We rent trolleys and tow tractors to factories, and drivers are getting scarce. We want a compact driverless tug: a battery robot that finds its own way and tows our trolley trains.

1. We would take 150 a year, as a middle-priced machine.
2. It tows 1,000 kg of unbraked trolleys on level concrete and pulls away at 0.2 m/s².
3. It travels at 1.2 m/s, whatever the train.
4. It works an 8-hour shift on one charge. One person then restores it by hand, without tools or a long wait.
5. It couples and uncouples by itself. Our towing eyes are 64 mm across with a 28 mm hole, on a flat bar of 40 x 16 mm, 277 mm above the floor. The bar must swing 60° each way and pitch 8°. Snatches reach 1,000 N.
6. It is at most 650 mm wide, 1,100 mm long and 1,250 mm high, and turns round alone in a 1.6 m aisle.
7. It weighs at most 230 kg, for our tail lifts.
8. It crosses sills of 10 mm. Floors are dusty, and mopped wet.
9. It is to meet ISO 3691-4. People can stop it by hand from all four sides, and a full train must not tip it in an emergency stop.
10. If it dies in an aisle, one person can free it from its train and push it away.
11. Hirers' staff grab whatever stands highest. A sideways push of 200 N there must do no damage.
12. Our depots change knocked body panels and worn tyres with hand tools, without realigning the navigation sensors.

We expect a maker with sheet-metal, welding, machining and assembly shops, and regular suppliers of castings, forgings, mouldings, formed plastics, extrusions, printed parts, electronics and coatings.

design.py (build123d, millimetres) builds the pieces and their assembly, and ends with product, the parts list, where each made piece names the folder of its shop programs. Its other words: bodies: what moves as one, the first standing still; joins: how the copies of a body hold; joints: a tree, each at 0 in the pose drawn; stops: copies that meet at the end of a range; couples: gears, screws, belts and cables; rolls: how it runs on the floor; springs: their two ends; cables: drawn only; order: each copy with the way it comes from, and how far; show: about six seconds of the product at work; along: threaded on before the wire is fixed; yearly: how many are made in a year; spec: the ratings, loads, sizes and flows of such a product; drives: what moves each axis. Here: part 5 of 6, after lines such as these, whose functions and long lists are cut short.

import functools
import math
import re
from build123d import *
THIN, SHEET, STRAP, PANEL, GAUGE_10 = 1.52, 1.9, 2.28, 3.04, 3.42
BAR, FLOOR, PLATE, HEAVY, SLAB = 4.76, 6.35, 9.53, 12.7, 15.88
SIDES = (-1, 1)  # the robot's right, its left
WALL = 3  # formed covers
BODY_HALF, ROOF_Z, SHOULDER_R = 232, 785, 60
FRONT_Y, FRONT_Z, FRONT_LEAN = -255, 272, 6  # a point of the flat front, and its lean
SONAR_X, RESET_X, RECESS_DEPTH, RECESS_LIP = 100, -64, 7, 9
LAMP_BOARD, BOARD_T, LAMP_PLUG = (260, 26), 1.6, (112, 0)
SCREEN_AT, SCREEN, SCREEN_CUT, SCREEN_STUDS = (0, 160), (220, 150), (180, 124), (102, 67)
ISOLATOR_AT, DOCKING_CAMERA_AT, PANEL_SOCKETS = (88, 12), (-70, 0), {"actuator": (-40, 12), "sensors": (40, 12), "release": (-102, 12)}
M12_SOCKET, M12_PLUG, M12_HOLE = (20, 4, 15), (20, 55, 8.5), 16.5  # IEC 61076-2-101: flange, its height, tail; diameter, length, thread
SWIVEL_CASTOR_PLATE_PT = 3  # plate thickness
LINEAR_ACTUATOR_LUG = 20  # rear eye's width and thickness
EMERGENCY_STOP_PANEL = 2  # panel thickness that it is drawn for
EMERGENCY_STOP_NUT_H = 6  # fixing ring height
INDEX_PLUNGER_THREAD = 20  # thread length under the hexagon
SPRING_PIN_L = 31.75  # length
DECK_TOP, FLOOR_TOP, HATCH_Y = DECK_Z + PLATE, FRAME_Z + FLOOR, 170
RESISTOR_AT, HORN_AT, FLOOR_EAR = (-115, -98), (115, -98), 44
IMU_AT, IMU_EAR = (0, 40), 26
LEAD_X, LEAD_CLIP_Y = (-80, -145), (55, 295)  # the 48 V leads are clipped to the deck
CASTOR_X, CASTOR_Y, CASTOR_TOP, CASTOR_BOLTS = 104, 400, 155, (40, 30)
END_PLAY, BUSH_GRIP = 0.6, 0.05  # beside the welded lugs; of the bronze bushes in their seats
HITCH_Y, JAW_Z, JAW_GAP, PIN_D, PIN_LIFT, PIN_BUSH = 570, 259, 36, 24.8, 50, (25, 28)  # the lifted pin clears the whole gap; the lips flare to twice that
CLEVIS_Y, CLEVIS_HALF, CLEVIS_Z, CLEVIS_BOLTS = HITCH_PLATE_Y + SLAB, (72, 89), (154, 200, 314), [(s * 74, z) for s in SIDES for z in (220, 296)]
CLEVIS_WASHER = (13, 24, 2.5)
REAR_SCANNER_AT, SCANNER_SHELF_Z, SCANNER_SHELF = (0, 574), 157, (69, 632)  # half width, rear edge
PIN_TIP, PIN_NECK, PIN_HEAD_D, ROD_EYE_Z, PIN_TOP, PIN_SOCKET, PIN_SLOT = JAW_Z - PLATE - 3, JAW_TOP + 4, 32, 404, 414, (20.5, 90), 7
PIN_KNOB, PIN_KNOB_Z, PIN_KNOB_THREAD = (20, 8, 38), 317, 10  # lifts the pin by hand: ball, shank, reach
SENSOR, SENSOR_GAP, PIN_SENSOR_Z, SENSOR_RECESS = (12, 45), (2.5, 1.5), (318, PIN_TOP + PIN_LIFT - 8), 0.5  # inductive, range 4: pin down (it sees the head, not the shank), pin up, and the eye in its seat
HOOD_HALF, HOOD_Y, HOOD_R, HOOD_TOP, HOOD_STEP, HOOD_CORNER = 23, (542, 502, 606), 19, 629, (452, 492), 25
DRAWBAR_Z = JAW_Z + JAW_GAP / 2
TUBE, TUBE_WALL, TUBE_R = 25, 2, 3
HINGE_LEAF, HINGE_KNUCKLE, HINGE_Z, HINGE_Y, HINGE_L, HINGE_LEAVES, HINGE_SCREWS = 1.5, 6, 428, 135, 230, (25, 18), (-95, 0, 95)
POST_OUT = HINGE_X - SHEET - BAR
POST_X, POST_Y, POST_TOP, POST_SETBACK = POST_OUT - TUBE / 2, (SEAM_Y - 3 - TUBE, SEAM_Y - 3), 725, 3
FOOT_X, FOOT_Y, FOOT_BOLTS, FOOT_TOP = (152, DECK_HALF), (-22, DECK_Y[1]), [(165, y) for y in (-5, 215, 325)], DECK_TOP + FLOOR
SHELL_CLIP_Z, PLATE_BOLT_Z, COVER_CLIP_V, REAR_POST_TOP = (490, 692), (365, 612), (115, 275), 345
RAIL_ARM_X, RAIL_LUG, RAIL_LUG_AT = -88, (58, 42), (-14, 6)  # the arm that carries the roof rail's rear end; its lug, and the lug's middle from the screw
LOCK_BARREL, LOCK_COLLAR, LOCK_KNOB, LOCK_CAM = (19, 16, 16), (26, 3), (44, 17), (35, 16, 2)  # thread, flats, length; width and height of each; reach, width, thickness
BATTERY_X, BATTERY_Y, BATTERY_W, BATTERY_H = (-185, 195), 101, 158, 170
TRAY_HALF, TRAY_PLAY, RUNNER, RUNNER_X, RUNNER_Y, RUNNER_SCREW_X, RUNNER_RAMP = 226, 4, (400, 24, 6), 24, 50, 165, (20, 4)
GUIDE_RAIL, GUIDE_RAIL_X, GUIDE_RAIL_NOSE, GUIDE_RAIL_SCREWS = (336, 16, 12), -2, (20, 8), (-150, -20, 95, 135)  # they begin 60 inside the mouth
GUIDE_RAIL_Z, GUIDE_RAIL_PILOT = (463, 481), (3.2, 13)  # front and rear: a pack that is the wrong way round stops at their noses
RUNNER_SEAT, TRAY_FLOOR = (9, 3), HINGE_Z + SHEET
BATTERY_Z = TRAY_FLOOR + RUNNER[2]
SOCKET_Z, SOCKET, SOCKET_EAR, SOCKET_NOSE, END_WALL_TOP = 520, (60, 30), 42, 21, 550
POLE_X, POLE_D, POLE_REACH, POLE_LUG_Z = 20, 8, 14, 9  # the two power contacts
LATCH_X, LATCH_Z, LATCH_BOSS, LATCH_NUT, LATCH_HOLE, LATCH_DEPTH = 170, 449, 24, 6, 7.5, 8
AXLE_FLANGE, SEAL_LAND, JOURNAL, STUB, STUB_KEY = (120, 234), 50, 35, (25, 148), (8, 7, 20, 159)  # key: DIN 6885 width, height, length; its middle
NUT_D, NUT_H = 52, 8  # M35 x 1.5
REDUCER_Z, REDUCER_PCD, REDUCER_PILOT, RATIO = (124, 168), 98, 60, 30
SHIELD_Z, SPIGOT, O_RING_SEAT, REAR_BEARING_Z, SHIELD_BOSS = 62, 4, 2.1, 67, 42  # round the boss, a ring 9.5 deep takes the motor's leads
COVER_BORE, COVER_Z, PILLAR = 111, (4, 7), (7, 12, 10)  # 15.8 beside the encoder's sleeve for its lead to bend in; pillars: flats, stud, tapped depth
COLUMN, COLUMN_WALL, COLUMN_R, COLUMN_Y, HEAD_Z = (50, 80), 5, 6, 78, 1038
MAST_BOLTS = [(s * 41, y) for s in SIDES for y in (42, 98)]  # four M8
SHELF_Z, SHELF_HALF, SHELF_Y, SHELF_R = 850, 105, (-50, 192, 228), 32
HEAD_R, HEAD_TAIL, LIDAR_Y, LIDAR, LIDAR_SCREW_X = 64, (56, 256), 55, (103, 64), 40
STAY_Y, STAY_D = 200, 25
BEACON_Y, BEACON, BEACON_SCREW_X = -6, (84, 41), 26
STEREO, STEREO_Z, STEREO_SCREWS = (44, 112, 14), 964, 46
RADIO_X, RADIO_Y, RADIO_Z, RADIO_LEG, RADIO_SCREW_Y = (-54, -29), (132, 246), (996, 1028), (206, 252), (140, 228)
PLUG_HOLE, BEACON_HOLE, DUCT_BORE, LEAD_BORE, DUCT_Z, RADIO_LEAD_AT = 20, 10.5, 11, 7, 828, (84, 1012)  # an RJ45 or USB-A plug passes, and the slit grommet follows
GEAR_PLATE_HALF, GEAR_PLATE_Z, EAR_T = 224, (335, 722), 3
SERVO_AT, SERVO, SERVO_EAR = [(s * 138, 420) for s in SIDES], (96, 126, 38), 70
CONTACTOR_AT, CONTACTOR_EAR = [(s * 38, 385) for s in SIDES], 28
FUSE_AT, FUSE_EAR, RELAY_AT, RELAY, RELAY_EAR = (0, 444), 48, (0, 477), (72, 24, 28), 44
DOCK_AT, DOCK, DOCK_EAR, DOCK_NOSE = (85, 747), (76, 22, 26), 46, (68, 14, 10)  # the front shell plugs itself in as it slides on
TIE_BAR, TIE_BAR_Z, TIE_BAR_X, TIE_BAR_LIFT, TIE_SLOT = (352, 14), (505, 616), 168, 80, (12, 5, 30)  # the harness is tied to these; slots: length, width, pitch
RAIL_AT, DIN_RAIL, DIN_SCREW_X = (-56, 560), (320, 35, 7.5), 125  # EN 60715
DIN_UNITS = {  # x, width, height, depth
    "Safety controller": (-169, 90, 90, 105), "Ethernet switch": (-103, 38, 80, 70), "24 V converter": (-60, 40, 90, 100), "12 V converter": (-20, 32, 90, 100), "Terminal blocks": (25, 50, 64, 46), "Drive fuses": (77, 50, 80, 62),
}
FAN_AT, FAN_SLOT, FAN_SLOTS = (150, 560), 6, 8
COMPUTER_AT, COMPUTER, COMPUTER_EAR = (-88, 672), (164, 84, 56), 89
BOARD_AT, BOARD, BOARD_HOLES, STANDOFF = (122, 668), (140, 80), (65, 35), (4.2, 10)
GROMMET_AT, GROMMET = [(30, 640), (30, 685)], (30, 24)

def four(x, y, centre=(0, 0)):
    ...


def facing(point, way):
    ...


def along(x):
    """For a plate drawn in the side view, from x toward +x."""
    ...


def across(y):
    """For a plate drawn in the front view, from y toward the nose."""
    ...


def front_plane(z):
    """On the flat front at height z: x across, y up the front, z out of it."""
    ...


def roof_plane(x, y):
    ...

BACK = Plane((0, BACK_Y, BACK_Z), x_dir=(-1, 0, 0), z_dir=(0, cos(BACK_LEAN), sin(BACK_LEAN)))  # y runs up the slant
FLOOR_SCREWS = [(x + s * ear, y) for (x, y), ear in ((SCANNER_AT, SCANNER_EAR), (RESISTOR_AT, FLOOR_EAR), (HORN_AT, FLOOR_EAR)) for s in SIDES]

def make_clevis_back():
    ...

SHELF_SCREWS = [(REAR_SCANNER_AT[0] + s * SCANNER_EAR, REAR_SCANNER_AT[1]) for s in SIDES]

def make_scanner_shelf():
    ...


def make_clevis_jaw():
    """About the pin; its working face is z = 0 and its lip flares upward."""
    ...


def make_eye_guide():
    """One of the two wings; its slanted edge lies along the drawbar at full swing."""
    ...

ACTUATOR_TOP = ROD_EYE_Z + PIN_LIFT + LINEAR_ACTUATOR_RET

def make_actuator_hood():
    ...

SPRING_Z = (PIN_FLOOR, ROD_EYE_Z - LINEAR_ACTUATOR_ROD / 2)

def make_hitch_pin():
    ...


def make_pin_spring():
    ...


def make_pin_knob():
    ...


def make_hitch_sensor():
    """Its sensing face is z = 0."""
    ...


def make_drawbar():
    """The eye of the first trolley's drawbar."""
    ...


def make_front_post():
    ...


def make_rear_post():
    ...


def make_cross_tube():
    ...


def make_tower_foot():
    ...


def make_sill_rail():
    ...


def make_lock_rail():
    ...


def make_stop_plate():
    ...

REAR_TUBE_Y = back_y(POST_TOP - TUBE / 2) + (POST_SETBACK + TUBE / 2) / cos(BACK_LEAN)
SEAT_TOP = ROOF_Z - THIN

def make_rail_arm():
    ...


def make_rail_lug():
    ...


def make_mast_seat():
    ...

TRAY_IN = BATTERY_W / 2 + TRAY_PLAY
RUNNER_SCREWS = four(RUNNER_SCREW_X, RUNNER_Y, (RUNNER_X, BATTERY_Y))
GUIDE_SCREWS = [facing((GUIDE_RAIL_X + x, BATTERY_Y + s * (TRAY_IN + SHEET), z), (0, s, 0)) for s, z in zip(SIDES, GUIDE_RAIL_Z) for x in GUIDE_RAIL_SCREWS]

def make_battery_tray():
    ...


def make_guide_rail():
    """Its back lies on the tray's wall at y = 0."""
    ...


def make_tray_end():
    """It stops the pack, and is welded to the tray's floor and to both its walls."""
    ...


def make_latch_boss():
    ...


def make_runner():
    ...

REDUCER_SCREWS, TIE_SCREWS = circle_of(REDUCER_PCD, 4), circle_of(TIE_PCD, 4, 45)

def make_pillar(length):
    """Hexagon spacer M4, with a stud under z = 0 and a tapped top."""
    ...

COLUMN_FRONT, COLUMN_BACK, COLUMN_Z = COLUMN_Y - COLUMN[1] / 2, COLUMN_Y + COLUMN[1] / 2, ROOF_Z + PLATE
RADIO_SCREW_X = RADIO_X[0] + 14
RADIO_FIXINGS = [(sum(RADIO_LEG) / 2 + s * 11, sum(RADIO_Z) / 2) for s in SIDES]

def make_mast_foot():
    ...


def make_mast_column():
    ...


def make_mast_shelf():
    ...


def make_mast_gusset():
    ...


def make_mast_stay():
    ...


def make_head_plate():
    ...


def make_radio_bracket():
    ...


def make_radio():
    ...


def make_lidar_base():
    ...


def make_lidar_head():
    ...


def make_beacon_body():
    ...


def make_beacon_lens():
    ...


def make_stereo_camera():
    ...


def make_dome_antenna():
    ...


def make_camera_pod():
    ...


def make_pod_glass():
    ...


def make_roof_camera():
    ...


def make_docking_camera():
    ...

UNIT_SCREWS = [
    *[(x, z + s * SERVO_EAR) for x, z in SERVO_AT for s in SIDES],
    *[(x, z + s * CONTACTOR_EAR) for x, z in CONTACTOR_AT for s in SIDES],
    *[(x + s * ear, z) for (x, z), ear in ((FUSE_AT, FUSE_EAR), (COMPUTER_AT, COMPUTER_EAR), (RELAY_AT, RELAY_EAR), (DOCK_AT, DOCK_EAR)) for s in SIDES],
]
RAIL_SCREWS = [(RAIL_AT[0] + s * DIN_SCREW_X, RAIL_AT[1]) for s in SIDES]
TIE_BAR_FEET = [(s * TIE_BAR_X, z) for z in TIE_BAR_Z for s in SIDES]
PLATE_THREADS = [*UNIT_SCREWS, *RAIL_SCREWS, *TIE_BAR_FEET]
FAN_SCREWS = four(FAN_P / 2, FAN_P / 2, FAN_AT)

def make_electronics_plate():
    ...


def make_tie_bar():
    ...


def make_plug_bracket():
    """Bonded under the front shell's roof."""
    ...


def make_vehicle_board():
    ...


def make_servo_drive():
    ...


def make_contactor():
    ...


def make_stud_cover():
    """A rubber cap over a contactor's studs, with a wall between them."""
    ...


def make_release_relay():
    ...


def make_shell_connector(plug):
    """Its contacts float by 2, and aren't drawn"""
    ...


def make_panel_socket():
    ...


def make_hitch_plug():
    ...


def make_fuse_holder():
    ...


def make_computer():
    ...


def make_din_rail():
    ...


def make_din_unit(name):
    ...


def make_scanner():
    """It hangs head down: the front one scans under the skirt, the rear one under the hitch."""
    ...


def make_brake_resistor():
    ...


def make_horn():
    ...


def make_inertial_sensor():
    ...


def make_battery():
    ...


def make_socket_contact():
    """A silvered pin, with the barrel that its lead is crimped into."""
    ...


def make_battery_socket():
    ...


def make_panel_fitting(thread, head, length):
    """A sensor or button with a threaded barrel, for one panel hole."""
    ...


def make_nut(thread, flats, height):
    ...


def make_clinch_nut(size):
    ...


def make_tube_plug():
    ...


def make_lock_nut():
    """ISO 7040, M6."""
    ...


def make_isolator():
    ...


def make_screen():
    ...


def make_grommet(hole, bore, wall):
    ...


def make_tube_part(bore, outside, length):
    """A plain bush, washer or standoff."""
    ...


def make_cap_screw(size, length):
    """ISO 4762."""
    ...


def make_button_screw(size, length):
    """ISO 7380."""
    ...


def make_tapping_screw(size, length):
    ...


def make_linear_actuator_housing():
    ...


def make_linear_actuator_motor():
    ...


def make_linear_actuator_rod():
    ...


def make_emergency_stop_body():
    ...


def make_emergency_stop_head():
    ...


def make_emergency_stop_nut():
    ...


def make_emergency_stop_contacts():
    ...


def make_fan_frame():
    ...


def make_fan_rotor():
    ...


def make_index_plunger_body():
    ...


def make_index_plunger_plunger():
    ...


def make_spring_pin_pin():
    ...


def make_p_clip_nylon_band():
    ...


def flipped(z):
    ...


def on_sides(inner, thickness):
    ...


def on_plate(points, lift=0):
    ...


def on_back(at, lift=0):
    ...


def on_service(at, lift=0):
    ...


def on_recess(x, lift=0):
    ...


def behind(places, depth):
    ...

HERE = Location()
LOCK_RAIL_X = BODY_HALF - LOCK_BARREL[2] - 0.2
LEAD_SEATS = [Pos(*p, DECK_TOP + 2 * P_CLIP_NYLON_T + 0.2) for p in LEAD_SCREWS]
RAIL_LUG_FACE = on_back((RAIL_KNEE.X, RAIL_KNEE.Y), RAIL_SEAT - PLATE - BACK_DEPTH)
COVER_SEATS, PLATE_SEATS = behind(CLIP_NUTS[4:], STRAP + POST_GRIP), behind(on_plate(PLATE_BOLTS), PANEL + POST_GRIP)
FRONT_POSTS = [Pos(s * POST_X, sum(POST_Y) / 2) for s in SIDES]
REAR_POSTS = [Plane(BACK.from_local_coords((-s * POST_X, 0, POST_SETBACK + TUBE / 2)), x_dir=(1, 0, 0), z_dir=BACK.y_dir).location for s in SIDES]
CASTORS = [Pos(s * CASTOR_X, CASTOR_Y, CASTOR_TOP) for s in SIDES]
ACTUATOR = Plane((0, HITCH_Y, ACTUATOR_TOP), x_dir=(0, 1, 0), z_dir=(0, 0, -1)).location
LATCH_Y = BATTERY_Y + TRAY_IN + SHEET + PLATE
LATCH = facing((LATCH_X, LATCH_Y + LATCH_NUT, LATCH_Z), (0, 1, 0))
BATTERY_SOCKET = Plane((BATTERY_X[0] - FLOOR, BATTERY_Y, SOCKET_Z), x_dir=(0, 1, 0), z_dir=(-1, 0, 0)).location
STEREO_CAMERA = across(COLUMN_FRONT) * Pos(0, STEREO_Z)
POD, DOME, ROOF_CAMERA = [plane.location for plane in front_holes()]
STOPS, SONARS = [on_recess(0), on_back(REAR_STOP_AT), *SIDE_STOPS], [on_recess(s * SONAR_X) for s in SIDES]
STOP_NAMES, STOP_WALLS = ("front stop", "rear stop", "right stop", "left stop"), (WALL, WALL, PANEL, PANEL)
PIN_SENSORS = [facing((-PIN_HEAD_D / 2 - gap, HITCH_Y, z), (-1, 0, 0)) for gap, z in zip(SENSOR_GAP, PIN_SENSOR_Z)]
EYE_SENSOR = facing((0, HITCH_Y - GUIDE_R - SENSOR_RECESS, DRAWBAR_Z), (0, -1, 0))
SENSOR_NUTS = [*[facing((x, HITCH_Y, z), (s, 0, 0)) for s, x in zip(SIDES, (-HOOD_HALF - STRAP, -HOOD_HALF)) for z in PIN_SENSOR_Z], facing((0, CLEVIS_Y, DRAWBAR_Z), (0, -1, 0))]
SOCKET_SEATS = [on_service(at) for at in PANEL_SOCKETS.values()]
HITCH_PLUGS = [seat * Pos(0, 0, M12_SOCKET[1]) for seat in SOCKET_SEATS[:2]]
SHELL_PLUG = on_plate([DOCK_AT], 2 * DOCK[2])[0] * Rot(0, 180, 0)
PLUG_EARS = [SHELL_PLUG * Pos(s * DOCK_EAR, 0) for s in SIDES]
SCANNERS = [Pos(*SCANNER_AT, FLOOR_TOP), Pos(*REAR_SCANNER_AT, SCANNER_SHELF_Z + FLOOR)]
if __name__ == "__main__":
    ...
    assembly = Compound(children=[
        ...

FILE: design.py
        *[at * make_cap_screw(8, 12) for at in [at * Pos(*p) * flipped(-SWIVEL_CASTOR_PLATE_PT) for at in CASTORS for p in four(*CASTOR_BOLTS)]],  # Castor bolt
        # Hitch
        across(CLEVIS_Y + PLATE) * make_clevis_back(),  # Clevis back-1
        *[at * make_clevis_jaw() for at in (Location((0, HITCH_Y, JAW_Z), (0, 180, 0)), Pos(0, HITCH_Y, JAW_Z + JAW_GAP))],  # Clevis jaw
        *[at * make_eye_guide() for at in (Location((0, 0, DRAWBAR_Z + SLAB / 2), (0, 180, 0)), Pos(0, 0, DRAWBAR_Z - SLAB / 2))],  # Eye guide
        Pos(0, 0, SCANNER_SHELF_Z) * make_scanner_shelf(),  # Scanner shelf-1
        HERE * make_actuator_hood(),  # Actuator hood-1
        *[at * make_tube_part(PIN_BUSH[0], PIN_BUSH[1] + BUSH_GRIP, PLATE) for at in [Pos(0, HITCH_Y, z) for z in (JAW_Z - PLATE, JAW_Z + JAW_GAP)]],  # Jaw bush
        *[at * make_tube_part(*CLEVIS_WASHER) for at in [facing((x, CLEVIS_Y + PLATE, z), (0, 1, 0)) for x, z in CLEVIS_BOLTS]],  # Clevis washer
        *[at * make_cap_screw(12, 25) for at in [facing((x, CLEVIS_Y + PLATE + CLEVIS_WASHER[2], z), (0, 1, 0)) for x, z in CLEVIS_BOLTS]],  # Clevis bolt
        Pos(0, HITCH_Y, 0) * make_hitch_pin(),  # Hitch pin-1
        Pos(0, HITCH_Y, SPRING_Z[0]) * make_pin_spring(),  # Pin spring-1
        facing((PIN_HEAD_D / 2, HITCH_Y, PIN_KNOB_Z), (1, 0, 0)) * make_pin_knob(),  # Pin knob-1
        *[at * make_hitch_sensor() for at in (*PIN_SENSORS, EYE_SENSOR)],  # Hitch sensor
        *[at * make_nut(12, 17, 3) for at in SENSOR_NUTS],  # Sensor nut
        facing((SPRING_PIN_L / 2, HITCH_Y, ROD_EYE_Z), (1, 0, 0)) * make_spring_pin_pin(),  # Spring pin-1
        ACTUATOR * make_linear_actuator_housing(),  # Actuator housing-1
        ACTUATOR * make_linear_actuator_motor(),  # Actuator motor-1
        ACTUATOR * Pos(0, 0, PIN_LIFT) * make_linear_actuator_rod(),  # Actuator rod-1

        facing((HOOD_HALF + STRAP, HITCH_Y, ACTUATOR_TOP), (1, 0, 0)) * make_cap_screw(6, 60),  # Actuator bolt-1
        *[at * make_tube_part(6.4, 12, HOOD_HALF - LINEAR_ACTUATOR_LUG / 2) for at in [facing((s * LINEAR_ACTUATOR_LUG / 2, HITCH_Y, ACTUATOR_TOP), (s, 0, 0)) for s in SIDES]],  # Actuator spacer
        facing((-HOOD_HALF - STRAP, HITCH_Y, ACTUATOR_TOP), (-1, 0, 0)) * make_lock_nut(),  # Actuator nut-1
        Pos(0, HITCH_Y, DRAWBAR_Z - SLAB / 2) * make_drawbar(),  # Trolley drawbar-1
        # Tower and battery bay
        *[at * make_tower_foot() for at in (Location((0, 0, FOOT_TOP), (0, 180, 0)), Pos(0, 0, DECK_TOP))],  # Tower foot
        *[at * make_front_post() for at in FRONT_POSTS],  # Front post
        *[at * make_rear_post() for at in REAR_POSTS],  # Rear post
        *[at * make_tube_plug() for at in [at * Pos(0, 0, top) for posts, top in ((FRONT_POSTS, POST_TOP), (REAR_POSTS, REAR_POST_TOP)) for at in posts]],  # Tube plug
        *[at * make_cross_tube() for at in [along(0) * Pos(y, POST_TOP - TUBE / 2) for y in (sum(POST_Y) / 2, REAR_TUBE_Y)]],  # Cross tube
        Location((RAIL_ARM_X, 0, POST_TOP - TUBE / 2), (-90, 0, 0)) * make_rail_arm(),  # Rail arm-1
        RAIL_LUG_FACE * make_rail_lug(),  # Rail lug-1
        *[at * make_sill_rail() for at in on_sides(POST_OUT, BAR)],  # Sill rail
        *[at * make_lock_rail() for at in on_sides(LOCK_RAIL_X, HEAVY)],  # Lock rail
        *[at * make_stop_plate() for at in on_sides(LOCK_RAIL_X + HEAVY - PANEL, PANEL)],  # Stop plate
        HERE * make_mast_seat(),  # Mast seat-1
        HERE * make_battery_tray(),  # Battery tray-1
        along(BATTERY_X[0] - FLOOR) * make_tray_end(),  # Tray end-1
        across(LATCH_Y) * Pos(LATCH_X, LATCH_Z) * make_latch_boss(),  # Latch boss-1
        *[at * make_tube_part(8.4, 16, 1.6) for at in [Pos(s * x, y, FOOT_TOP) for s in SIDES for x, y in FOOT_BOLTS]],  # Tower washer
        *[at * make_cap_screw(8, 16) for at in [Pos(s * x, y, FOOT_TOP + 1.6) for s in SIDES for x, y in FOOT_BOLTS]],  # Tower bolt
        *[at * make_runner() for at in [Pos(RUNNER_X, BATTERY_Y + s * RUNNER_Y, TRAY_FLOOR) for s in SIDES]],  # Runner
        *[at * make_clinch_nut(4) for at in [*[Pos(*p) * flipped(HINGE_Z) for p in RUNNER_SCREWS], *behind(on_plate(PLATE_THREADS), PANEL), *behind(PLUG_EARS, STRAP)]],  # Small clinch nut
        *[at * make_button_screw(4, 8) for at in [Pos(*p, BATTERY_Z - RUNNER_SEAT[1]) for p in RUNNER_SCREWS]],  # Runner screw
        *[at * make_guide_rail() for at in [Location((GUIDE_RAIL_X, BATTERY_Y + s * TRAY_IN, z), (90 + 90 * s, 0, 0)) for s, z in zip(SIDES, GUIDE_RAIL_Z)]],  # Guide rail
        *[at * make_tapping_screw(4.2, 13) for at in GUIDE_SCREWS],  # Guide screw
        HERE * make_battery(),  # Battery-1
        BATTERY_SOCKET * make_battery_socket(),  # Battery socket-1
        *[at * make_socket_contact() for at in [BATTERY_SOCKET * Pos(s * POLE_X, 0) for s in SIDES]],  # Socket contact
        *[at * make_cap_screw(5, 8) for at in [BATTERY_SOCKET * Pos(s * SOCKET_EAR, 0, EAR_T) for s in SIDES]],  # Socket screw
        LATCH * make_index_plunger_body(),  # Latch body-1
        LATCH * make_index_plunger_plunger(),  # Latch pin-1
        LATCH * Pos(0, 0, -LATCH_NUT) * make_nut(12, 18, LATCH_NUT),  # Latch nut-1
        # Mast
        Pos(0, 0, ROOF_Z) * make_mast_foot(),  # Mast foot-1
        Pos(0, COLUMN_Y, 0) * make_mast_column(),  # Mast column-1
        Pos(0, 0, SHELF_Z) * make_mast_shelf(),  # Mast shelf-1
        along(-PLATE / 2) * make_mast_gusset(),  # Mast gusset-1
        Pos(0, STAY_Y, SHELF_Z + PLATE) * make_mast_stay(),  # Mast stay-1
        Pos(0, 0, HEAD_Z) * make_head_plate(),  # Head plate-1
        *[at * make_cap_screw(8, 16) for at in [Pos(*p) * flipped(SEAT_TOP - BAR) for p in MAST_BOLTS]],  # Mast bolt
        Pos(0, LIDAR_Y, HEAD_Z + HEAVY) * make_lidar_base(),  # Lidar base-1
        Pos(0, LIDAR_Y, HEAD_Z + HEAVY) * make_lidar_head(),  # Lidar head-1
        *[at * make_cap_screw(5, 20) for at in [Pos(s * LIDAR_SCREW_X, LIDAR_Y) * flipped(HEAD_Z) for s in SIDES]],  # Lidar screw
        Pos(0, BEACON_Y, SHELF_Z + PLATE) * make_beacon_body(),  # Beacon body-1
        Pos(0, BEACON_Y, SHELF_Z + PLATE) * make_beacon_lens(),  # Beacon lens-1
        *[at * make_button_screw(4, 16) for at in [Pos(s * BEACON_SCREW_X, BEACON_Y) * flipped(SHELF_Z) for s in SIDES]],  # Beacon screw
        STEREO_CAMERA * make_stereo_camera(),  # Stereo camera-1
        *[at * make_cap_screw(3, 16) for at in [STEREO_CAMERA * Pos(0, s * STEREO_SCREWS, STEREO[2] - 3) for s in SIDES]],  # Camera screw
        facing((-COLUMN[0] / 2, *RADIO_LEAD_AT), (-1, 0, 0)) * make_grommet(PLUG_HOLE, LEAD_BORE, COLUMN_WALL),  # Lead grommet-1
        across(COLUMN_FRONT) * Pos(0, DUCT_Z) * make_grommet(PLUG_HOLE, DUCT_BORE, COLUMN_WALL),  # Duct grommet-1
        HERE * make_radio_bracket(),  # Radio bracket-1
        *[at * make_button_screw(4, 12) for at in [Pos(RADIO_SCREW_X, y) * flipped(HEAD_Z - SHEET) for y in RADIO_SCREW_Y]],  # Bracket screw
        HERE * make_radio(),  # Radio-1
        *[at * make_button_screw(3, 8) for at in [facing((RADIO_X[0] - SHEET, y, z), (-1, 0, 0)) for y, z in RADIO_FIXINGS]],  # Radio screw
        # Fittings in the covers
        DOME * make_dome_antenna(),  # Dome antenna-1
        ROOF_CAMERA * make_roof_camera(),  # Roof camera-1
        on_service(DOCKING_CAMERA_AT) * make_docking_camera(),  # Docking camera-1
        POD * make_camera_pod(),  # Camera pod-1
        POD * make_pod_glass(),  # Pod glass-1
        on_recess(RESET_X) * make_panel_fitting(12, 15, 24),  # Reset button-1
        *[at * make_nut(12, 17, 3) for at in [*behind([DOME, ROOF_CAMERA, POD, on_recess(RESET_X)], WALL), on_service(DOCKING_CAMERA_AT) * flipped(-PANEL)]],  # Stud nut
        *[at * make_panel_fitting(18, 24, 46) for at in SONARS],  # Sonar
        *[at * make_nut(18, 24, 4) for at in behind(SONARS, WALL)],  # Sonar nut
        *[at * make_emergency_stop_body() for at in STOPS],  # Stop body
        *[at * make_emergency_stop_head() for at in STOPS],  # Stop head
        *[at * make_emergency_stop_nut() for at in [stop * Pos(0, 0, EMERGENCY_STOP_PANEL - wall) for stop, wall in zip(STOPS, STOP_WALLS)]],  # Stop nut
        *[at * make_emergency_stop_contacts() for at in STOPS],  # Stop contacts
        on_service(ISOLATOR_AT) * make_isolator(),  # Isolator-1
        on_service(ISOLATOR_AT) * flipped(-PANEL) * make_nut(22, 27, 5),  # Isolator nut-1
        *[at * make_panel_socket() for at in SOCKET_SEATS],  # Panel socket
        *[at * make_nut(16, 19, 3) for at in behind(SOCKET_SEATS, PANEL)],  # Socket nut
        *[at * make_hitch_plug() for at in HITCH_PLUGS],  # Hitch plug
        Pos(DOCK_AT[0], 0) * make_plug_bracket(),  # Plug bracket-1
        SHELL_PLUG * make_shell_connector(True),  # Shell plug-1
        *[at * make_button_screw(4, 8) for at in [ear * Pos(0, 0, EAR_T) for ear in PLUG_EARS]],  # Plug screw
        on_back(SCREEN_AT) * make_screen(),  # Screen-1
        *[at * make_nut(4, 7, 3.2) for at in behind([on_back(p) for p in four(*SCREEN_STUDS, SCREEN_AT)], WALL)],  # Screen nut
        # Electrics
        across(POST_Y[0]) * make_electronics_plate(),  # Electronics plate-1
        *[at * make_button_screw(6, 35) for at in PLATE_SEATS],  # Plate bolt
        *[at * make_grommet(*GROMMET, PANEL) for at in on_plate(GROMMET_AT)],  # Grommet
        *[at * make_servo_drive() for at in on_plate(SERVO_AT)],  # Servo drive
        *[at * make_contactor() for at in on_plate(CONTACTOR_AT)],  # Contactor
        *[at * make_stud_cover() for at in on_plate(CONTACTOR_AT)],  # Stud cover
        on_plate([RELAY_AT])[0] * make_release_relay(),  # Release relay-1
        on_plate([DOCK_AT])[0] * make_shell_connector(False),  # Shell socket-1
        *[at * make_pillar(TIE_BAR_LIFT) for at in on_plate(TIE_BAR_FEET)],  # Bar pillar
        *[at * make_tie_bar() for at in on_plate([(0, z) for z in TIE_BAR_Z], TIE_BAR_LIFT)],  # Tie bar
        *[at * make_button_screw(4, 10) for at in on_plate(TIE_BAR_FEET, TIE_BAR_LIFT + PANEL)],  # Bar screw
        on_plate([FUSE_AT])[0] * make_fuse_holder(),  # Fuse holder-1
        on_plate([COMPUTER_AT])[0] * make_computer(),  # Computer-1
        *[at * make_button_screw(4, 8) for at in [*on_plate(UNIT_SCREWS, EAR_T), *[Pos(IMU_AT[0] + s * IMU_EAR, IMU_AT[1], DECK_TOP + EAR_T) for s in SIDES]]],  # Unit screw
        on_plate([RAIL_AT])[0] * make_din_rail(),  # DIN rail-1
        *[at * make_button_screw(4, 8) for at in on_plate(RAIL_SCREWS, 1)],  # DIN rail screw
        on_plate([(DIN_UNITS["Safety controller"][0], RAIL_AT[1])])[0] * make_din_unit("Safety controller"),  # Safety controller-1
        on_plate([(DIN_UNITS["Ethernet switch"][0], RAIL_AT[1])])[0] * make_din_unit("Ethernet switch"),  # Ethernet switch-1
        on_plate([(DIN_UNITS["24 V converter"][0], RAIL_AT[1])])[0] * make_din_unit("24 V converter"),  # 24 V converter-1
        on_plate([(DIN_UNITS["12 V converter"][0], RAIL_AT[1])])[0] * make_din_unit("12 V converter"),  # 12 V converter-1
        on_plate([(DIN_UNITS["Terminal blocks"][0], RAIL_AT[1])])[0] * make_din_unit("Terminal blocks"),  # Terminal blocks-1
        on_plate([(DIN_UNITS["Drive fuses"][0], RAIL_AT[1])])[0] * make_din_unit("Drive fuses"),  # Drive fuses-1
        on_plate([FAN_AT])[0] * make_fan_frame(),  # Fan frame-1
        on_plate([FAN_AT])[0] * make_fan_rotor(),  # Fan rotor-1
        *[at * make_tapping_screw(5.5, 13) for at in behind(on_plate(FAN_SCREWS), PANEL)],  # Fan screw
        *[at * make_tube_part(3, *STANDOFF) for at in on_plate(four(*BOARD_HOLES, BOARD_AT), -PANEL)],  # Standoff
        on_plate([BOARD_AT], STANDOFF[1] - PANEL)[0] * make_vehicle_board(),  # Vehicle board-1
        *[at * make_button_screw(3, 8) for at in on_plate(four(*BOARD_HOLES, BOARD_AT), STANDOFF[1] - PANEL + BOARD_T)],  # Board screw
        *[at * make_scanner() for at in SCANNERS],  # Safety scanner
        Pos(*RESISTOR_AT, FLOOR_TOP) * make_brake_resistor(),  # Brake resistor-1
        Pos(*HORN_AT, FLOOR_TOP) * make_horn(),  # Horn-1
        *[at * make_cap_screw(5, 8) for at in [Pos(*p, FLOOR_TOP + EAR_T) for p in FLOOR_SCREWS]],  # Floor screw
        *[at * make_cap_screw(5, 8) for at in [Pos(*p, SCANNER_SHELF_Z + FLOOR + EAR_T) for p in SHELF_SCREWS]],  # Shelf screw
        *[at * make_p_clip_nylon_band() for at in [Pos(x, y, DECK_TOP) for x in LEAD_X for y in LEAD_CLIP_Y]],  # Cable clip
        *[at * make_tube_part(4.3, 9, 0.8) for at in LEAD_SEATS],  # Clip washer
        *[at * make_button_screw(4, 10) for at in [seat * Pos(0, 0, 0.8) for seat in LEAD_SEATS]],  # Clip screw
        Pos(*IMU_AT, DECK_TOP) * make_inertial_sensor(),  # Inertial sensor-1
    ])


def made(folder, material, finish):
    return {"folder": folder, "material": material, "finish": finish}


def bought(name, material, finish, grams, threads=()):
    return {"bought": name, "material": material, "finish": finish, "grams": grams} | ({"threads": threads} if threads else {})


def thread(diameter, pitch, start, end, male=False):
    return {"male": male, "d": diameter, "pitch": pitch, "from": start, "to": end}


def pillar(length, grams):
    threads = [thread(4, 0.7, (0, 0, 0), (0, 0, -PILLAR[1]), True), thread(4, 0.7, (0, 0, length), (0, 0, length - PILLAR[2]))]
    return bought(f"hexagon spacer M4 x {length}, male and female, 7 across flats", "zinc steel", "zinc steel", grams, threads)


FRAME_PAINT, MAST_PAINT, DOOR_PAINT = "#2a2b2d paint", "#262628 paint", "#2c2d2f paint"
HINGE = "continuous torque hinge 230 long, 1.5 N m of friction, leaves 25 and 18 x 1.5"  # the door's weight asks 1.1 N m
LOCK = "quarter-turn latch with low wing knob, detents and a stop for either hand, barrel 19 x 16, ramped cam 35"  # on both doors the cam opens astern, away from the stop plate
HUB_BEARING = "taper roller bearing 30207, 35 x 72 x 18.25"
REDUCER = "planetary reducer 30:1, two stages, 116 x 44, 80 N m, keyed hollow shafts"
MOTOR = "frameless servo motor 85 x 23, bore 51, delta winding, 48 V 18 A, 2.4 N m, 2770 rpm, Hall sensors"
BRAKE = "spring-applied brake 2 N m, 24 V, bore 10, 76 x 32"
ENCODER = "magnetic encoder ring and reader 20, bore 8, 8192 steps"
CASTOR = "swivel castor, top plate 100 x 85, 125 x 37 polyurethane, 200 kg"
LIFTER = "electric linear actuator 24 V 2 A, 500 N, 20 mm/s, stroke 50, with end switches"
PLUNGER = "index plunger M12x1.5, pin 6, travel 6, spring return"
NAVIGATOR = "3D lidar, 16 beams, power over Ethernet 8 W"
FLASHER = "warning beacon with twelve LEDs, clear lens, 24 V 3 W"
EYE = "camera pod, USB 5 V 1 W, stud M12 x 1"
STOP = "emergency stop button 22 mm, 40 mm head, twist release, 2 NC"
CONNECTOR = "keyed blind-mate battery connector 80 A, with floating pins, pilot and CAN contacts"
FAN = "axial fan 80 x 80 x 25, 24 V, 64 m3/h"
BALL_BEARING = "sealed ball bearing 6002-2RS C3, 15 x 32 x 9"
STUD_ROLLER = "stud roller 50 x 20 with polyurethane tread and ball bearings, stud M10, 120 kg"
DOCKING = "half of a floating docking connector, 16 contacts 5 A, with a USB and a coaxial insert"
STUD = [thread(12, 1, (0, 0, 0), (0, 0, -14), True)]

pieces = {
    # Skin
    "Front shell": made("front_shell", "ABS", "white plastic"),
    "Rear cover": made("rear_cover", "ABS", "white plastic"),
    "Front skirt": made("front_skirt", "ABS", "#333436 plastic"),
    "Rear skirt": made("rear_skirt", "ABS", "#333436 plastic"),
    "Skirt plate": made("skirt_plate", "ABS", "#333436 plastic"),
    "Bezel": made("bezel", "ABS", "#303032 plastic"),
    "Face panel": made("face_panel", "PC", "#19191a plastic"),
    "Recess insert": made("recess_insert", "PA12", "#28282a plastic"),
    "Lamp housing": made("lamp_housing", "PA12", "#3c2414 plastic"),
    "Lamp lens": made("lamp_lens", "acrylic", "#ffd9a0 plastic"),
    "Lamp board": made("lamp_board", "FR4", "white"),
    "Lamp screw": {"bought": "TAPPING 2.9x9.5"},
    "Roof strip": made("roof_strip", "steel DC01", "#6a6b6d paint"),
    "Right roof": made("right_roof", "steel DC01", "#6a6b6d paint"),
    "Left roof": made("left_roof", "steel DC01", "#6a6b6d paint"),
    "Roof screw": {"bought": "ISO7380 M4x8"},
    "Roof rail": made("roof_rail", "steel C45", "#55575a paint"),
    "Right sill": made("right_sill", "aluminium 5052-H32", "white paint"),
    "Left sill": made("left_sill", "aluminium 5052-H32", "white paint"),
    "Side door": made("side_door", "mild steel S235", DOOR_PAINT),
    "Door seal": made("door_seal", "foam", "black foam"),
    "Hinge fixed leaf": bought(HINGE, "mild steel S235", DOOR_PAINT, 100),
    "Hinge moving leaf": bought(HINGE, "mild steel S235", DOOR_PAINT, 65),
    "Hinge screw": {"bought": "ISO7380 M4x8", "finish": "blackened steel"},
    "Lock barrel": bought(LOCK, "zinc die-cast", "black paint", 21, [thread(19, 1, (0, 0, 0), (0, 0, -LOCK_BARREL[2]), True)]),
    "Lock knob": bought(LOCK, "pa6, on a zinc spindle", "black plastic", 22),
    "Lock cam": bought(LOCK, "zinc steel", "zinc steel", 12),
    "Lock nut": bought("lock nut M19 x 1", "zinc steel", "zinc steel", 3.2, [thread(19, 1, (0, 0, 0), (0, 0, 3))]),
    "Skirt clip": made("skirt_clip", "steel DC01", "zinc steel"),
    "Shell clip": made("shell_clip", "steel DC01", "zinc steel"),
    "Cover clip": made("cover_clip", "steel DC01", "zinc steel"),
    "Skirt lug": made("skirt_lug", "PA12", "#28282a plastic"),
    "Skirt washer": {"bought": "ISO7089 M6"},
    "Skirt screw": {"bought": "ISO7380 M6x10"},
    "Lug screw": {"bought": "ISO7380 M6x16"},
    "Clinch nut": {"bought": "CLINCH M6"},
    "Post spacer": bought("steel spacer 6.4 x 12 x 25", "zinc steel", "zinc steel", 16),
    "Shell screw": {"bought": "ISO7380 M6x40"},
    "Cover screw": {"bought": "ISO7380 M6x35"},
    "Rail screw": {"bought": "ISO4762 M6x16"},
    "Rail end screw": {"bought": "ISO4762 M6x20"},
    "Rail washer": {"bought": "ISO7089 M6"},
    # Base frame
    "Floor plate": made("floor_plate", "mild steel S235", FRAME_PAINT),
    "Drive plate": made("drive_plate", "mild steel S235", FRAME_PAINT),
    "Nose plate": made("nose_plate", "mild steel S235", FRAME_PAINT),
    "Bulkhead": made("bulkhead", "mild steel S235", FRAME_PAINT),
    "Deck": made("deck", "mild steel S235", FRAME_PAINT),
    "Tail cheek": made("tail_cheek", "mild steel S235", FRAME_PAINT),
    "Rocker lug": made("rocker_lug", "mild steel S235", FRAME_PAINT),
    "Hitch plate": made("hitch_plate", "mild steel S235", FRAME_PAINT),
    "Mudguard": made("mudguard", "mild steel S235", FRAME_PAINT),
    "Scanner guard": made("scanner_guard", "mild steel S235", FRAME_PAINT),
    "Service panel": made("service_panel", "mild steel S235", FRAME_PAINT),
    "Roller stud": bought(STUD_ROLLER, "steel", "blackened steel", 36, [thread(10, 1.5, (0, 0, 0), (0, 0, -9), True)]),
    "Anti-tip roller": bought(STUD_ROLLER, "polyurethane on steel", "black plastic", 90),
    "Deck grommet": bought("push-in rubber grommet, hole 30, bore 24, panel 9.5", "rubber", "black rubber", 6) | {"flexible": True},
    "Ballast plate": made("ballast_plate", "mild steel S235", FRAME_PAINT),
    "Ballast washer": {"bought": "ISO7089 M10"},
    "Ballast bolt": {"bought": "ISO4762 M10x80"},
    # Wheel drives
    "Tyre": bought("solid rubber tyre band 300 x 70, bore 220", "rubber", "black rubber", 2600),
    "Wheel": made("wheel", "aluminium 6061-T6", "aluminium"),
    "Wheel disc": made("wheel_disc", "aluminium 5052-H32", "#a2a3a6 paint"),
    "Hub cap": made("hub_cap", "aluminium 6061-T6", "polished aluminium"),
    "Cap lock washer": bought("ribbed lock washer S8, 8.4 x 13 x 0.8", "spring steel", "blackened steel", 0.5),
    "Cap screw": {"bought": "ISO4762 M8x20"},
    "Wheel screw": {"bought": "ISO4762 M10x16"},
    "Axle": made("axle", "steel C45", "blackened steel"),
    "Axle key": bought("parallel key DIN 6885 A 8 x 7 x 20", "steel C45", "steel", 8),
    "Axle nut": bought("self-locking bearing nut KMK 7, M35 x 1.5", "steel", "steel", 55, [thread(JOURNAL, 1.5, (0, 0, 0), (0, 0, NUT_H))]),
    "Hub housing": made("hub_housing", "aluminium 6061-T6", "aluminium"),
    "Hub screw": {"bought": "ISO4762 M8x20"},
    "Hub bearing cup": bought(HUB_BEARING, "bearing steel 100Cr6", "ground steel", 106),
    "Hub bearing cone": bought(HUB_BEARING, "bearing steel 100Cr6", "ground steel", 214),
    "Hub seal": bought("rotary shaft seal 50 x 72 x 8, type AS, nbr", "rubber", "black rubber", 37.1),
    "Reducer case": bought(REDUCER, "steel", "black paint", 1800, [thread(5, 0.8, (*p, REDUCER_Z[0]), (*p, REDUCER_Z[0] + 16)) for p in TIE_SCREWS]),
    "Reducer input": bought(REDUCER, "steel", "steel", 52),
    "Reducer output": bought(REDUCER, "steel", "steel", 850),
    "Reducer screw": {"bought": "ISO4762 M6x50"},
    "Motor housing": made("motor_housing", "aluminium 6061-T6", "aluminium"),
    "Stator stack": bought(MOTOR, "laminated silicon steel", "steel", 290.6),
    "Stator windings": bought(MOTOR, "copper, potted", "copper", 170),
    "Hall board": bought(MOTOR, "glass-epoxy board", "green", 3.5),
    "Motor rotor": bought(MOTOR, "steel ring with neodymium magnets", "nickel", 191.2),
    "Rotor shaft": made("rotor_shaft", "steel C45", "steel"),
    "Pinion key": bought("parallel key DIN 6885 A 5 x 5 x 12", "steel C45", "steel", 2.2),
    "Brake key": bought("parallel key DIN 6885 A 3 x 3 x 10", "steel C45", "steel", 0.7),
    "Motor bearing outer ring": bought(BALL_BEARING, "bearing steel 100Cr6", "ground steel", 21),
    "Motor bearing inner ring": bought(BALL_BEARING, "bearing steel 100Cr6", "ground steel", 9),
    "Preload washer": bought("wave spring washer for bearing 6002, 31.6 x 26.4 x 0.4, 50 N", "spring steel", "steel", 0.7) | {"flexible": True},
    "End shield": made("end_shield", "steel C45", "blackened steel"),
    "Motor O ring": {"bought": "ORING 108x1.5"},
    "Cover pillar": pillar(SHIELD_Z - COVER_Z[1], 18),
    "Brake body": bought(BRAKE, "mild steel S235", "zinc steel", 471),
    "Brake armature": bought(BRAKE, "mild steel S235", "nitrided grey steel", 126),
    "Brake disc": bought(BRAKE, "steel hub, aluminium disc with linings", "black linings", 53),
    "Brake screw": {"bought": "ISO4762 M4x45"},
    "Encoder plate": made("encoder_plate", "mild steel S235", "zinc steel"),
    "Encoder reader": bought(ENCODER, "zinc die casting", "zinc", 32),
    "Encoder ring": bought(ENCODER, "mild steel S235", "black magnetic rim on steel", 29.4, [thread(3, 0.5, (7.5, 0, 14), (4, 0, 14)), thread(3, 0.5, (0, 7.5, 14), (0, 4, 14))]),
    "Encoder set screw": {"bought": "ISO4026 M3x4"},
    "Reader screw": {"bought": "ISO4762 M3x10"},
    "Motor cover": made("motor_cover", "aluminium 6061-T6", "aluminium"),
    "Pillar screw": {"bought": "ISO7380 M4x10"},
    "Tie screw": {"bought": "ISO4762 M5x70"},
    "Power gland": bought("cable gland M16 x 1.5, IP68", "nylon", "black plastic", 8, [thread(16, 1.5, (0, 0, 0), (0, 0, -8), True)]),
    "Signal gland": bought("snap-in cable gland for a hole of 12.5, IP68", "nylon", "black plastic", 4),
    # Castor rocker
    "Rocker beam": made("rocker_beam", "mild steel S235", FRAME_PAINT),
    "Pivot block": made("pivot_block", "mild steel S235", FRAME_PAINT),
    "Pivot bush": bought("wrapped bronze flanged bush 20 x 23 x 21.5", "bronze", "bronze", 22),
    "Pivot pin": made("pivot_pin", "steel C45", "blackened steel"),
    "Pivot circlip": bought("external circlip 20 x 1.2, DIN 471", "spring steel", "blackened steel", 1.3) | {"flexible": True},
    "Bump stop": bought("rubber bump stop 25 x 19, stud M6 x 8", "rubber", "black rubber", 16, [thread(6, 1, (0, 0, 0), (0, 0, -8), True)]),
    "Castor plate": bought(CASTOR, "zinc steel", "zinc steel", 304),
    "Castor fork": bought(CASTOR, "zinc steel", "zinc steel", 430),
    "Castor wheel": bought(CASTOR, "rubber", "grey", 358),
    "Castor bolt": {"bought": "ISO4762 M8x12"},
    # Hitch
    "Clevis back": made("clevis_back", "mild steel S235", FRAME_PAINT),
    "Clevis jaw": made("clevis_jaw", "mild steel S235", FRAME_PAINT),
    "Eye guide": made("eye_guide", "mild steel S235", FRAME_PAINT),
    "Scanner shelf": made("scanner_shelf", "mild steel S235", FRAME_PAINT),
    "Actuator hood": made("actuator_hood", "mild steel S235", FRAME_PAINT),
    "Jaw bush": bought("wrapped bronze bush 25 x 28 x 9.5", "bronze", "bronze", 10),
    "Clevis washer": {"bought": "ISO7089 M12"},
    "Clevis bolt": {"bought": "ISO4762 M12x25"},
    "Hitch pin": made("hitch_pin", "alloy steel 42CrMo4", "ground steel"),
    "Pin spring": made("pin_spring", "spring steel", "steel"),
    "Pin knob": bought("ball handle 20 on a steel shank 8, stud M6 x 10", "steel, with a bakelite ball", "black plastic", 20, [thread(6, 1, (0, 0, 0), (0, 0, -PIN_KNOB_THREAD), True)]),
    "Hitch sensor": bought("inductive proximity sensor M12 x 1, flush, range 4, 24 V PNP, with plug", "brass", "nickel", 25, [thread(12, 1, (0, 0, 0), (0, 0, SENSOR[1]), True)]),
    "Sensor nut": bought("lock nut M12 x 1", "brass", "nickel", 3, [thread(12, 1, (0, 0, 0), (0, 0, 3))]),
    "Spring pin": bought("slotted spring pin ASME B18.8.2, 1/4 x 1 1/4", "spring steel", "blackened steel", 4.6),
    "Actuator housing": bought(LIFTER, "aluminium and zinc", "aluminium", 400),
    "Actuator motor": bought(LIFTER, "steel", "black paint", 273),
    "Actuator rod": bought(LIFTER, "stainless steel", "chrome", 217),
    "Actuator bolt": {"bought": "ISO4762 M6x60"},
    "Actuator spacer": bought("steel spacer 6.4 x 12 x 13", "zinc steel", "zinc steel", 8),
    "Actuator nut": {"bought": "ISO7040 M6"},
    "Trolley drawbar": bought("trolley drawbar with towing eye 28, 40 x 16", "mild steel S235", "zinc steel", 1380) | {"prop": True},
    # Tower and battery bay
    "Tower foot": made("tower_foot", "mild steel S235", FRAME_PAINT),
    "Front post": made("front_post", "mild steel S235", FRAME_PAINT),
    "Rear post": made("rear_post", "mild steel S235", FRAME_PAINT),
    "Tube plug": bought("ribbed plug for square tube 25 x 25 x 2", "LDPE", "black plastic", 4),
    "Cross tube": made("cross_tube", "mild steel S235", FRAME_PAINT),
    "Rail arm": made("rail_arm", "mild steel S235", FRAME_PAINT),
    "Rail lug": made("rail_lug", "mild steel S235", FRAME_PAINT),
    "Sill rail": made("sill_rail", "mild steel S235", FRAME_PAINT),
    "Lock rail": made("lock_rail", "mild steel S235", FRAME_PAINT),
    "Stop plate": made("stop_plate", "mild steel S235", FRAME_PAINT),
    "Mast seat": made("mast_seat", "mild steel S235", FRAME_PAINT),
    "Battery tray": made("battery_tray", "mild steel S235", FRAME_PAINT),
    "Tray end": made("tray_end", "mild steel S235", FRAME_PAINT),
    "Latch boss": made("latch_boss", "mild steel S235", FRAME_PAINT),
    "Tower washer": {"bought": "ISO7089 M8"},
    "Tower bolt": {"bought": "ISO4762 M8x16"},
    "Runner": made("runner", "acetal (POM)", "white plastic"),
    "Small clinch nut": {"bought": "CLINCH M4"},
    "Runner screw": {"bought": "ISO7380 M4x8"},
    "Guide rail": made("guide_rail", "acetal (POM)", "white plastic"),
    "Guide screw": {"bought": "TAPPING 4.2x13"},
    "Battery": bought("swappable lithium battery pack 48 V 50 Ah in a metal case, with management board, fuse, protection, thermistors, CAN, and an output that a pilot loop switches on through a precharge", "aluminium", "#27496d paint", 21000),
    "Battery socket": bought(CONNECTOR, "pa6", "red plastic", 70),
    "Socket contact": bought(CONNECTOR, "copper", "silver", 34),
    "Socket screw": {"bought": "ISO4762 M5x8"},
    "Latch body": bought(PLUNGER, "zinc steel", "zinc steel", 16, [thread(12, 1.5, (0, 0, -1), (0, 0, -INDEX_PLUNGER_THREAD), True)]),
    "Latch pin": bought(PLUNGER, "steel pin, blackened, with a pa6 knob", "black plastic", 16),
    "Latch nut": {"bought": "ISO4035 M12x1.5"},
    # Mast
    "Mast foot": made("mast_foot", "aluminium 6061-T6", MAST_PAINT),
    "Mast column": made("mast_column", "aluminium 6063-T6", MAST_PAINT),
    "Mast shelf": made("mast_shelf", "aluminium 6061-T6", MAST_PAINT),
    "Mast gusset": made("mast_gusset", "aluminium 6061-T6", MAST_PAINT),
    "Mast stay": made("mast_stay", "aluminium 6061-T6", MAST_PAINT),
    "Head plate": made("head_plate", "aluminium 6061-T6", MAST_PAINT),
    "Mast bolt": {"bought": "ISO4762 M8x16"},
    "Lidar base": bought(NAVIGATOR, "aluminium", "#6c6d70 paint", 260, [thread(5, 0.8, (s * LIDAR_SCREW_X, 0, 0), (s * LIDAR_SCREW_X, 0, 9)) for s in SIDES]),
    "Lidar head": bought(NAVIGATOR, "aluminium", "#141415 plastic", 570),
    "Lidar screw": {"bought": "ISO4762 M5x20", "finish": "blackened steel"},
    "Beacon body": bought(FLASHER, "aluminium", "chrome", 170, [thread(4, 0.7, (s * BEACON_SCREW_X, 0, 0), (s * BEACON_SCREW_X, 0, 9)) for s in SIDES]),
    "Beacon lens": bought(FLASHER, "PC", "clear", 20),
    "Beacon screw": {"bought": "ISO7380 M4x16", "finish": "blackened steel"},
    "Stereo camera": bought("stereo depth camera, USB 5 V 3 W", "aluminium", "#0e0e0f plastic", 110),
    "Camera screw": {"bought": "ISO4762 M3x16"},
    "Lead grommet": bought("slit rubber grommet, hole 20, bore 7, panel 5", "rubber", "black rubber", 4) | {"flexible": True},
    "Duct grommet": bought("slit rubber grommet, hole 20, bore 11, panel 5", "rubber", "black rubber", 3) | {"flexible": True},
    "Radio bracket": made("radio_bracket", "aluminium 5052-H32", MAST_PAINT),
    "Bracket screw": {"bought": "ISO7380 M4x12", "finish": "blackened steel"},
    "Radio": bought("wireless client with built-in antenna, power over Ethernet 4 W", "ABS", "#c4c4c4 plastic", 110, [thread(3, 0.5, (RADIO_X[0], y, z), (RADIO_X[0] + 8, y, z)) for y, z in RADIO_FIXINGS]),
    "Radio screw": {"bought": "ISO7380 M3x8", "finish": "blackened steel"},
    # Fittings in the covers
    "Dome antenna": bought("dome antenna for mobile radio, stud M12 x 1", "ABS", "#4a4a4c plastic", 110, STUD),
    "Roof camera": bought("wide-angle camera, USB 5 V 1 W, stud M12 x 1", "aluminium", "black paint", 45, STUD),
    "Docking camera": bought("wide-angle camera with its head at 45 degrees, USB 5 V 1 W, stud M12 x 1", "aluminium", "black paint", 45, STUD),
    "Camera pod": bought(EYE, "aluminium", "black paint", 40, STUD),
    "Pod glass": bought(EYE, "glass", "#3a4148 glass", 2),
    "Reset button": bought("push button 12 mm, 1 NO, 24 V 2 A", "stainless steel", "#121213 plastic", 10, [thread(12, 1, (0, 0, 0), (0, 0, -24), True)]),
    "Stud nut": bought("lock nut M12 x 1", "brass", "nickel", 3, [thread(12, 1, (0, 0, 0), (0, 0, 3))]),
    "Sonar": bought("ultrasonic distance sensor M18 x 1, 24 V 30 mA", "PBT", "#121213 plastic", 28, [thread(18, 1, (0, 0, 0), (0, 0, -46), True)]),
    "Sonar nut": bought("lock nut M18 x 1", "brass", "nickel", 6, [thread(18, 1, (0, 0, 0), (0, 0, 4))]),
    "Stop body": bought(STOP, "pa6", "#b8862a plastic", 14, [thread(22, 1.5, (0, 0, -13), (0, 0, -0.5), True)]),
    "Stop head": bought(STOP, "pa6", "#a8281e plastic", 14),
    "Stop nut": bought(STOP, "pa6", "grey plastic", 4, [thread(22, 1.5, (0, 0, -EMERGENCY_STOP_PANEL - EMERGENCY_STOP_NUT_H), (0, 0, -EMERGENCY_STOP_PANEL))]),
    "Stop contacts": bought(STOP, "pa6", "grey plastic", 28),
    "Isolator": bought("battery isolator switch 48 V 100 A, 22 mm hole", "pa6", "black plastic", 130, [thread(22, 1.5, (0, 0, 0), (0, 0, -16), True)]),
    "Isolator nut": bought("lock nut M22 x 1.5", "brass", "nickel", 9, [thread(22, 1.5, (0, 0, 0), (0, 0, 5))]),
    "Panel socket": bought("circular connector M12, 5 pins, panel, front mount, 60 V, 4 A; each with a coding of its own", "brass, nickel plated", "nickel", 21, [thread(16, 1.5, (0, 0, 0), (0, 0, -M12_SOCKET[2]), True), thread(12, 1, (0, 0, -5), (0, 0, M12_SOCKET[1]))]),

    "Socket nut": bought("lock nut M16 x 1.5", "brass", "nickel", 2.8, [thread(16, 1.5, (0, 0, 0), (0, 0, 3))]),
    "Hitch plug": bought("circular cable plug M12, 5 pins, straight, 60 V, 4 A", "pa6", "black plastic", 23, [thread(12, 1, (0, 0, 0), (0, 0, -M12_PLUG[2]), True)]),
    "Plug bracket": made("plug_bracket", "steel DC01", "zinc steel"),
    "Shell plug": bought(f"male {DOCKING}", "PC", "grey plastic", 70),
    "Plug screw": {"bought": "ISO7380 M4x8"},
    "Screen": bought("touch screen 7 inch, panel mount, 12 V 6 W", "ABS", "#19191a plastic", 620, [thread(4, 0.7, (*p, 0), (*p, -10), True) for p in four(*SCREEN_STUDS)]),
    "Screen nut": {"bought": "ISO4032 M4"},
    # Electrics
    "Electronics plate": made("electronics_plate", "aluminium 5052-H32", "aluminium"),
    "Plate bolt": {"bought": "ISO7380 M6x35"},
    "Grommet": bought("push-in rubber grommet, hole 30, bore 24, panel 3", "rubber", "black rubber", 4) | {"flexible": True},
    "Servo drive": bought("servo drive 48 V, 20 A rated, 50 A peak, CANopen, safe stop 1 and torque off, encoder output, brake output and chopper", "aluminium", "black anodised", 650),
    "Contactor": bought("DC contactor 100 A, coil 24 V, mirror contact, with precharge resistor", "pa6", "black plastic", 200),
    "Stud cover": bought("rubber terminal cap for the contactor", "rubber", "black rubber", 11) | {"flexible": True},
    "Release relay": bought("relay module, coil 24 V, three force-guided changeover contacts 6 A", "PC", "grey plastic", 60),
    "Shell socket": bought(f"female {DOCKING}", "PC", "grey plastic", 60),
    "Bar pillar": pillar(TIE_BAR_LIFT, 27),
    "Tie bar": made("tie_bar", "aluminium 5052-H32", MAST_PAINT),
    "Bar screw": {"bought": "ISO7380 M4x10"},
    "Fuse holder": bought("bolt-down fuse 60 A, 58 V, in its holder", "pa6", "red plastic", 110),
    "Computer": bought("fanless computer 12 V 40 W with Ethernet, USB and CAN", "aluminium", "aluminium", 1300),
    "Unit screw": {"bought": "ISO7380 M4x8"},
    "DIN rail": bought("top-hat rail 35 x 7.5, EN 60715, 320 long", "zinc steel", "zinc steel", 107),
    "DIN rail screw": {"bought": "ISO7380 M4x8"},
    "Safety controller": bought("two-channel safety controller 24 V 7 W, PL d, with speed monitor for two axes, relay outputs 6 A, Ethernet and sprung rail clip", "PC", "yellow plastic", 600),
    "Ethernet switch": bought("Ethernet switch, 8 ports, 24 V 4 W, power over Ethernet, with sprung rail clip", "PC", "grey plastic", 290),
    "24 V converter": bought("DC converter 48 V to 24 V 10 A, with sprung rail clip", "PC", "aluminium", 570),
    "12 V converter": bought("DC converter 48 V to 12 V 10 A, with sprung rail clip", "PC", "aluminium", 480),
    "Terminal blocks": bought("distribution terminals 76 A for 48 V and 0 V, with two branch fuses 10 A, with sprung rail clip", "PC", "#3f6fb0 plastic", 150),
    "Drive fuses": bought("two fuses 10 x 38, 25 A, 80 V DC, in holders with their 0 V terminals, with sprung rail clip", "PC", "grey plastic", 160),
    "Fan frame": bought(FAN, "pbt, glass-filled", "black plastic", 43.5),
    "Fan rotor": bought(FAN, "pbt, glass-filled, on a steel ring magnet", "dark grey plastic", 30),
    "Fan screw": {"bought": "TAPPING 5.5x13"},
    "Standoff": {"bought": "STANDOFF M3x10"},
    "Vehicle board": made("vehicle_board", "FR4", "green"),
    "Board screw": {"bought": "ISO7380 M3x8"},
    "Safety scanner": bought("safety laser scanner 275 degrees, 24 V 4 W, PL d, with switched fields and Ethernet", "aluminium", "#1c1c1d paint", 670),
    "Brake resistor": bought("braking resistor 4.7 ohm 100 W, aluminium clad", "aluminium", "gold anodised", 190),
    "Horn": bought("horn 24 V 0.3 A", "pa6", "black plastic", 140),
    "Floor screw": {"bought": "ISO4762 M5x8"},
    "Shelf screw": {"bought": "ISO4762 M5x8"},
    "Cable clip": bought("nylon P-clip 7 mm, 10 wide, M4, black", "pa6", "black plastic", 0.7) | {"flexible": True},
    "Clip washer": {"bought": "ISO7089 M4"},
    "Clip screw": {"bought": "ISO7380 M4x10"},
    "Inertial sensor": bought("inertial sensor, USB 5 V 0.5 W", "aluminium", "orange paint", 55),
}


def some(name, count, first=1):
    return [f"{name}-{k}" for k in range(first, first + count)]


def share(k, *names):
    """The copies on side k (1 right, 2 left); a name with a count has so many on each side."""
    return [c for name, n in [(e, 1) if isinstance(e, str) else e for e in names] for c in some(name, n, (k - 1) * n + 1)]


def put(copies, way=None, travel=40):
    step = {"put": [copies] if isinstance(copies, str) else copies}
    return step | ({"from": list(way), "travel": travel} if way is not None else {})


def group(name, *steps):
    return {"group": name, "steps": list(steps)}


def joined(kind, *pairs):
    return [[a, b, kind] for first, others in pairs for a in [first] for b in ([others] if isinstance(others, str) else others)]


def hinge(name, on, at, axis, **more):
    return {"name": name, "type": "hinge", "on": on, "moves": name, "at": list(at), "axis": list(axis), **more}


def slide(name, on, at, axis, travel, **more):
    return {"name": name, "type": "slide", "on": on, "moves": name, "at": list(at), "axis": list(axis), "range": [0, travel], **more}


HANDS = ((1, -1, "right"), (2, 1, "left"))  # number of the copies, side, name
ABOVE, BELOW, AHEAD, ASTERN, LEFT, RIGHT = (0, 0, 1), (0, 0, -1), (0, -1, 0), (0, 1, 0), (1, 0, 0), (-1, 0, 0)
FRONT_OUT, BACK_OUT, ROOF_OUT = front_plane(FRONT_Z).z_dir, BACK.z_dir, roof_plane(0, 0).z_dir
TRAY_NUTS, PLATE_NUTS = some("Small clinch nut", 4), some("Small clinch nut", len(PLATE_THREADS), 5)
BRACKET_NUTS = some("Small clinch nut", 2, 5 + len(PLATE_THREADS))

bodies, joints, joins, stops, couples, drives = {"chassis": []}, [], [], [], [], []
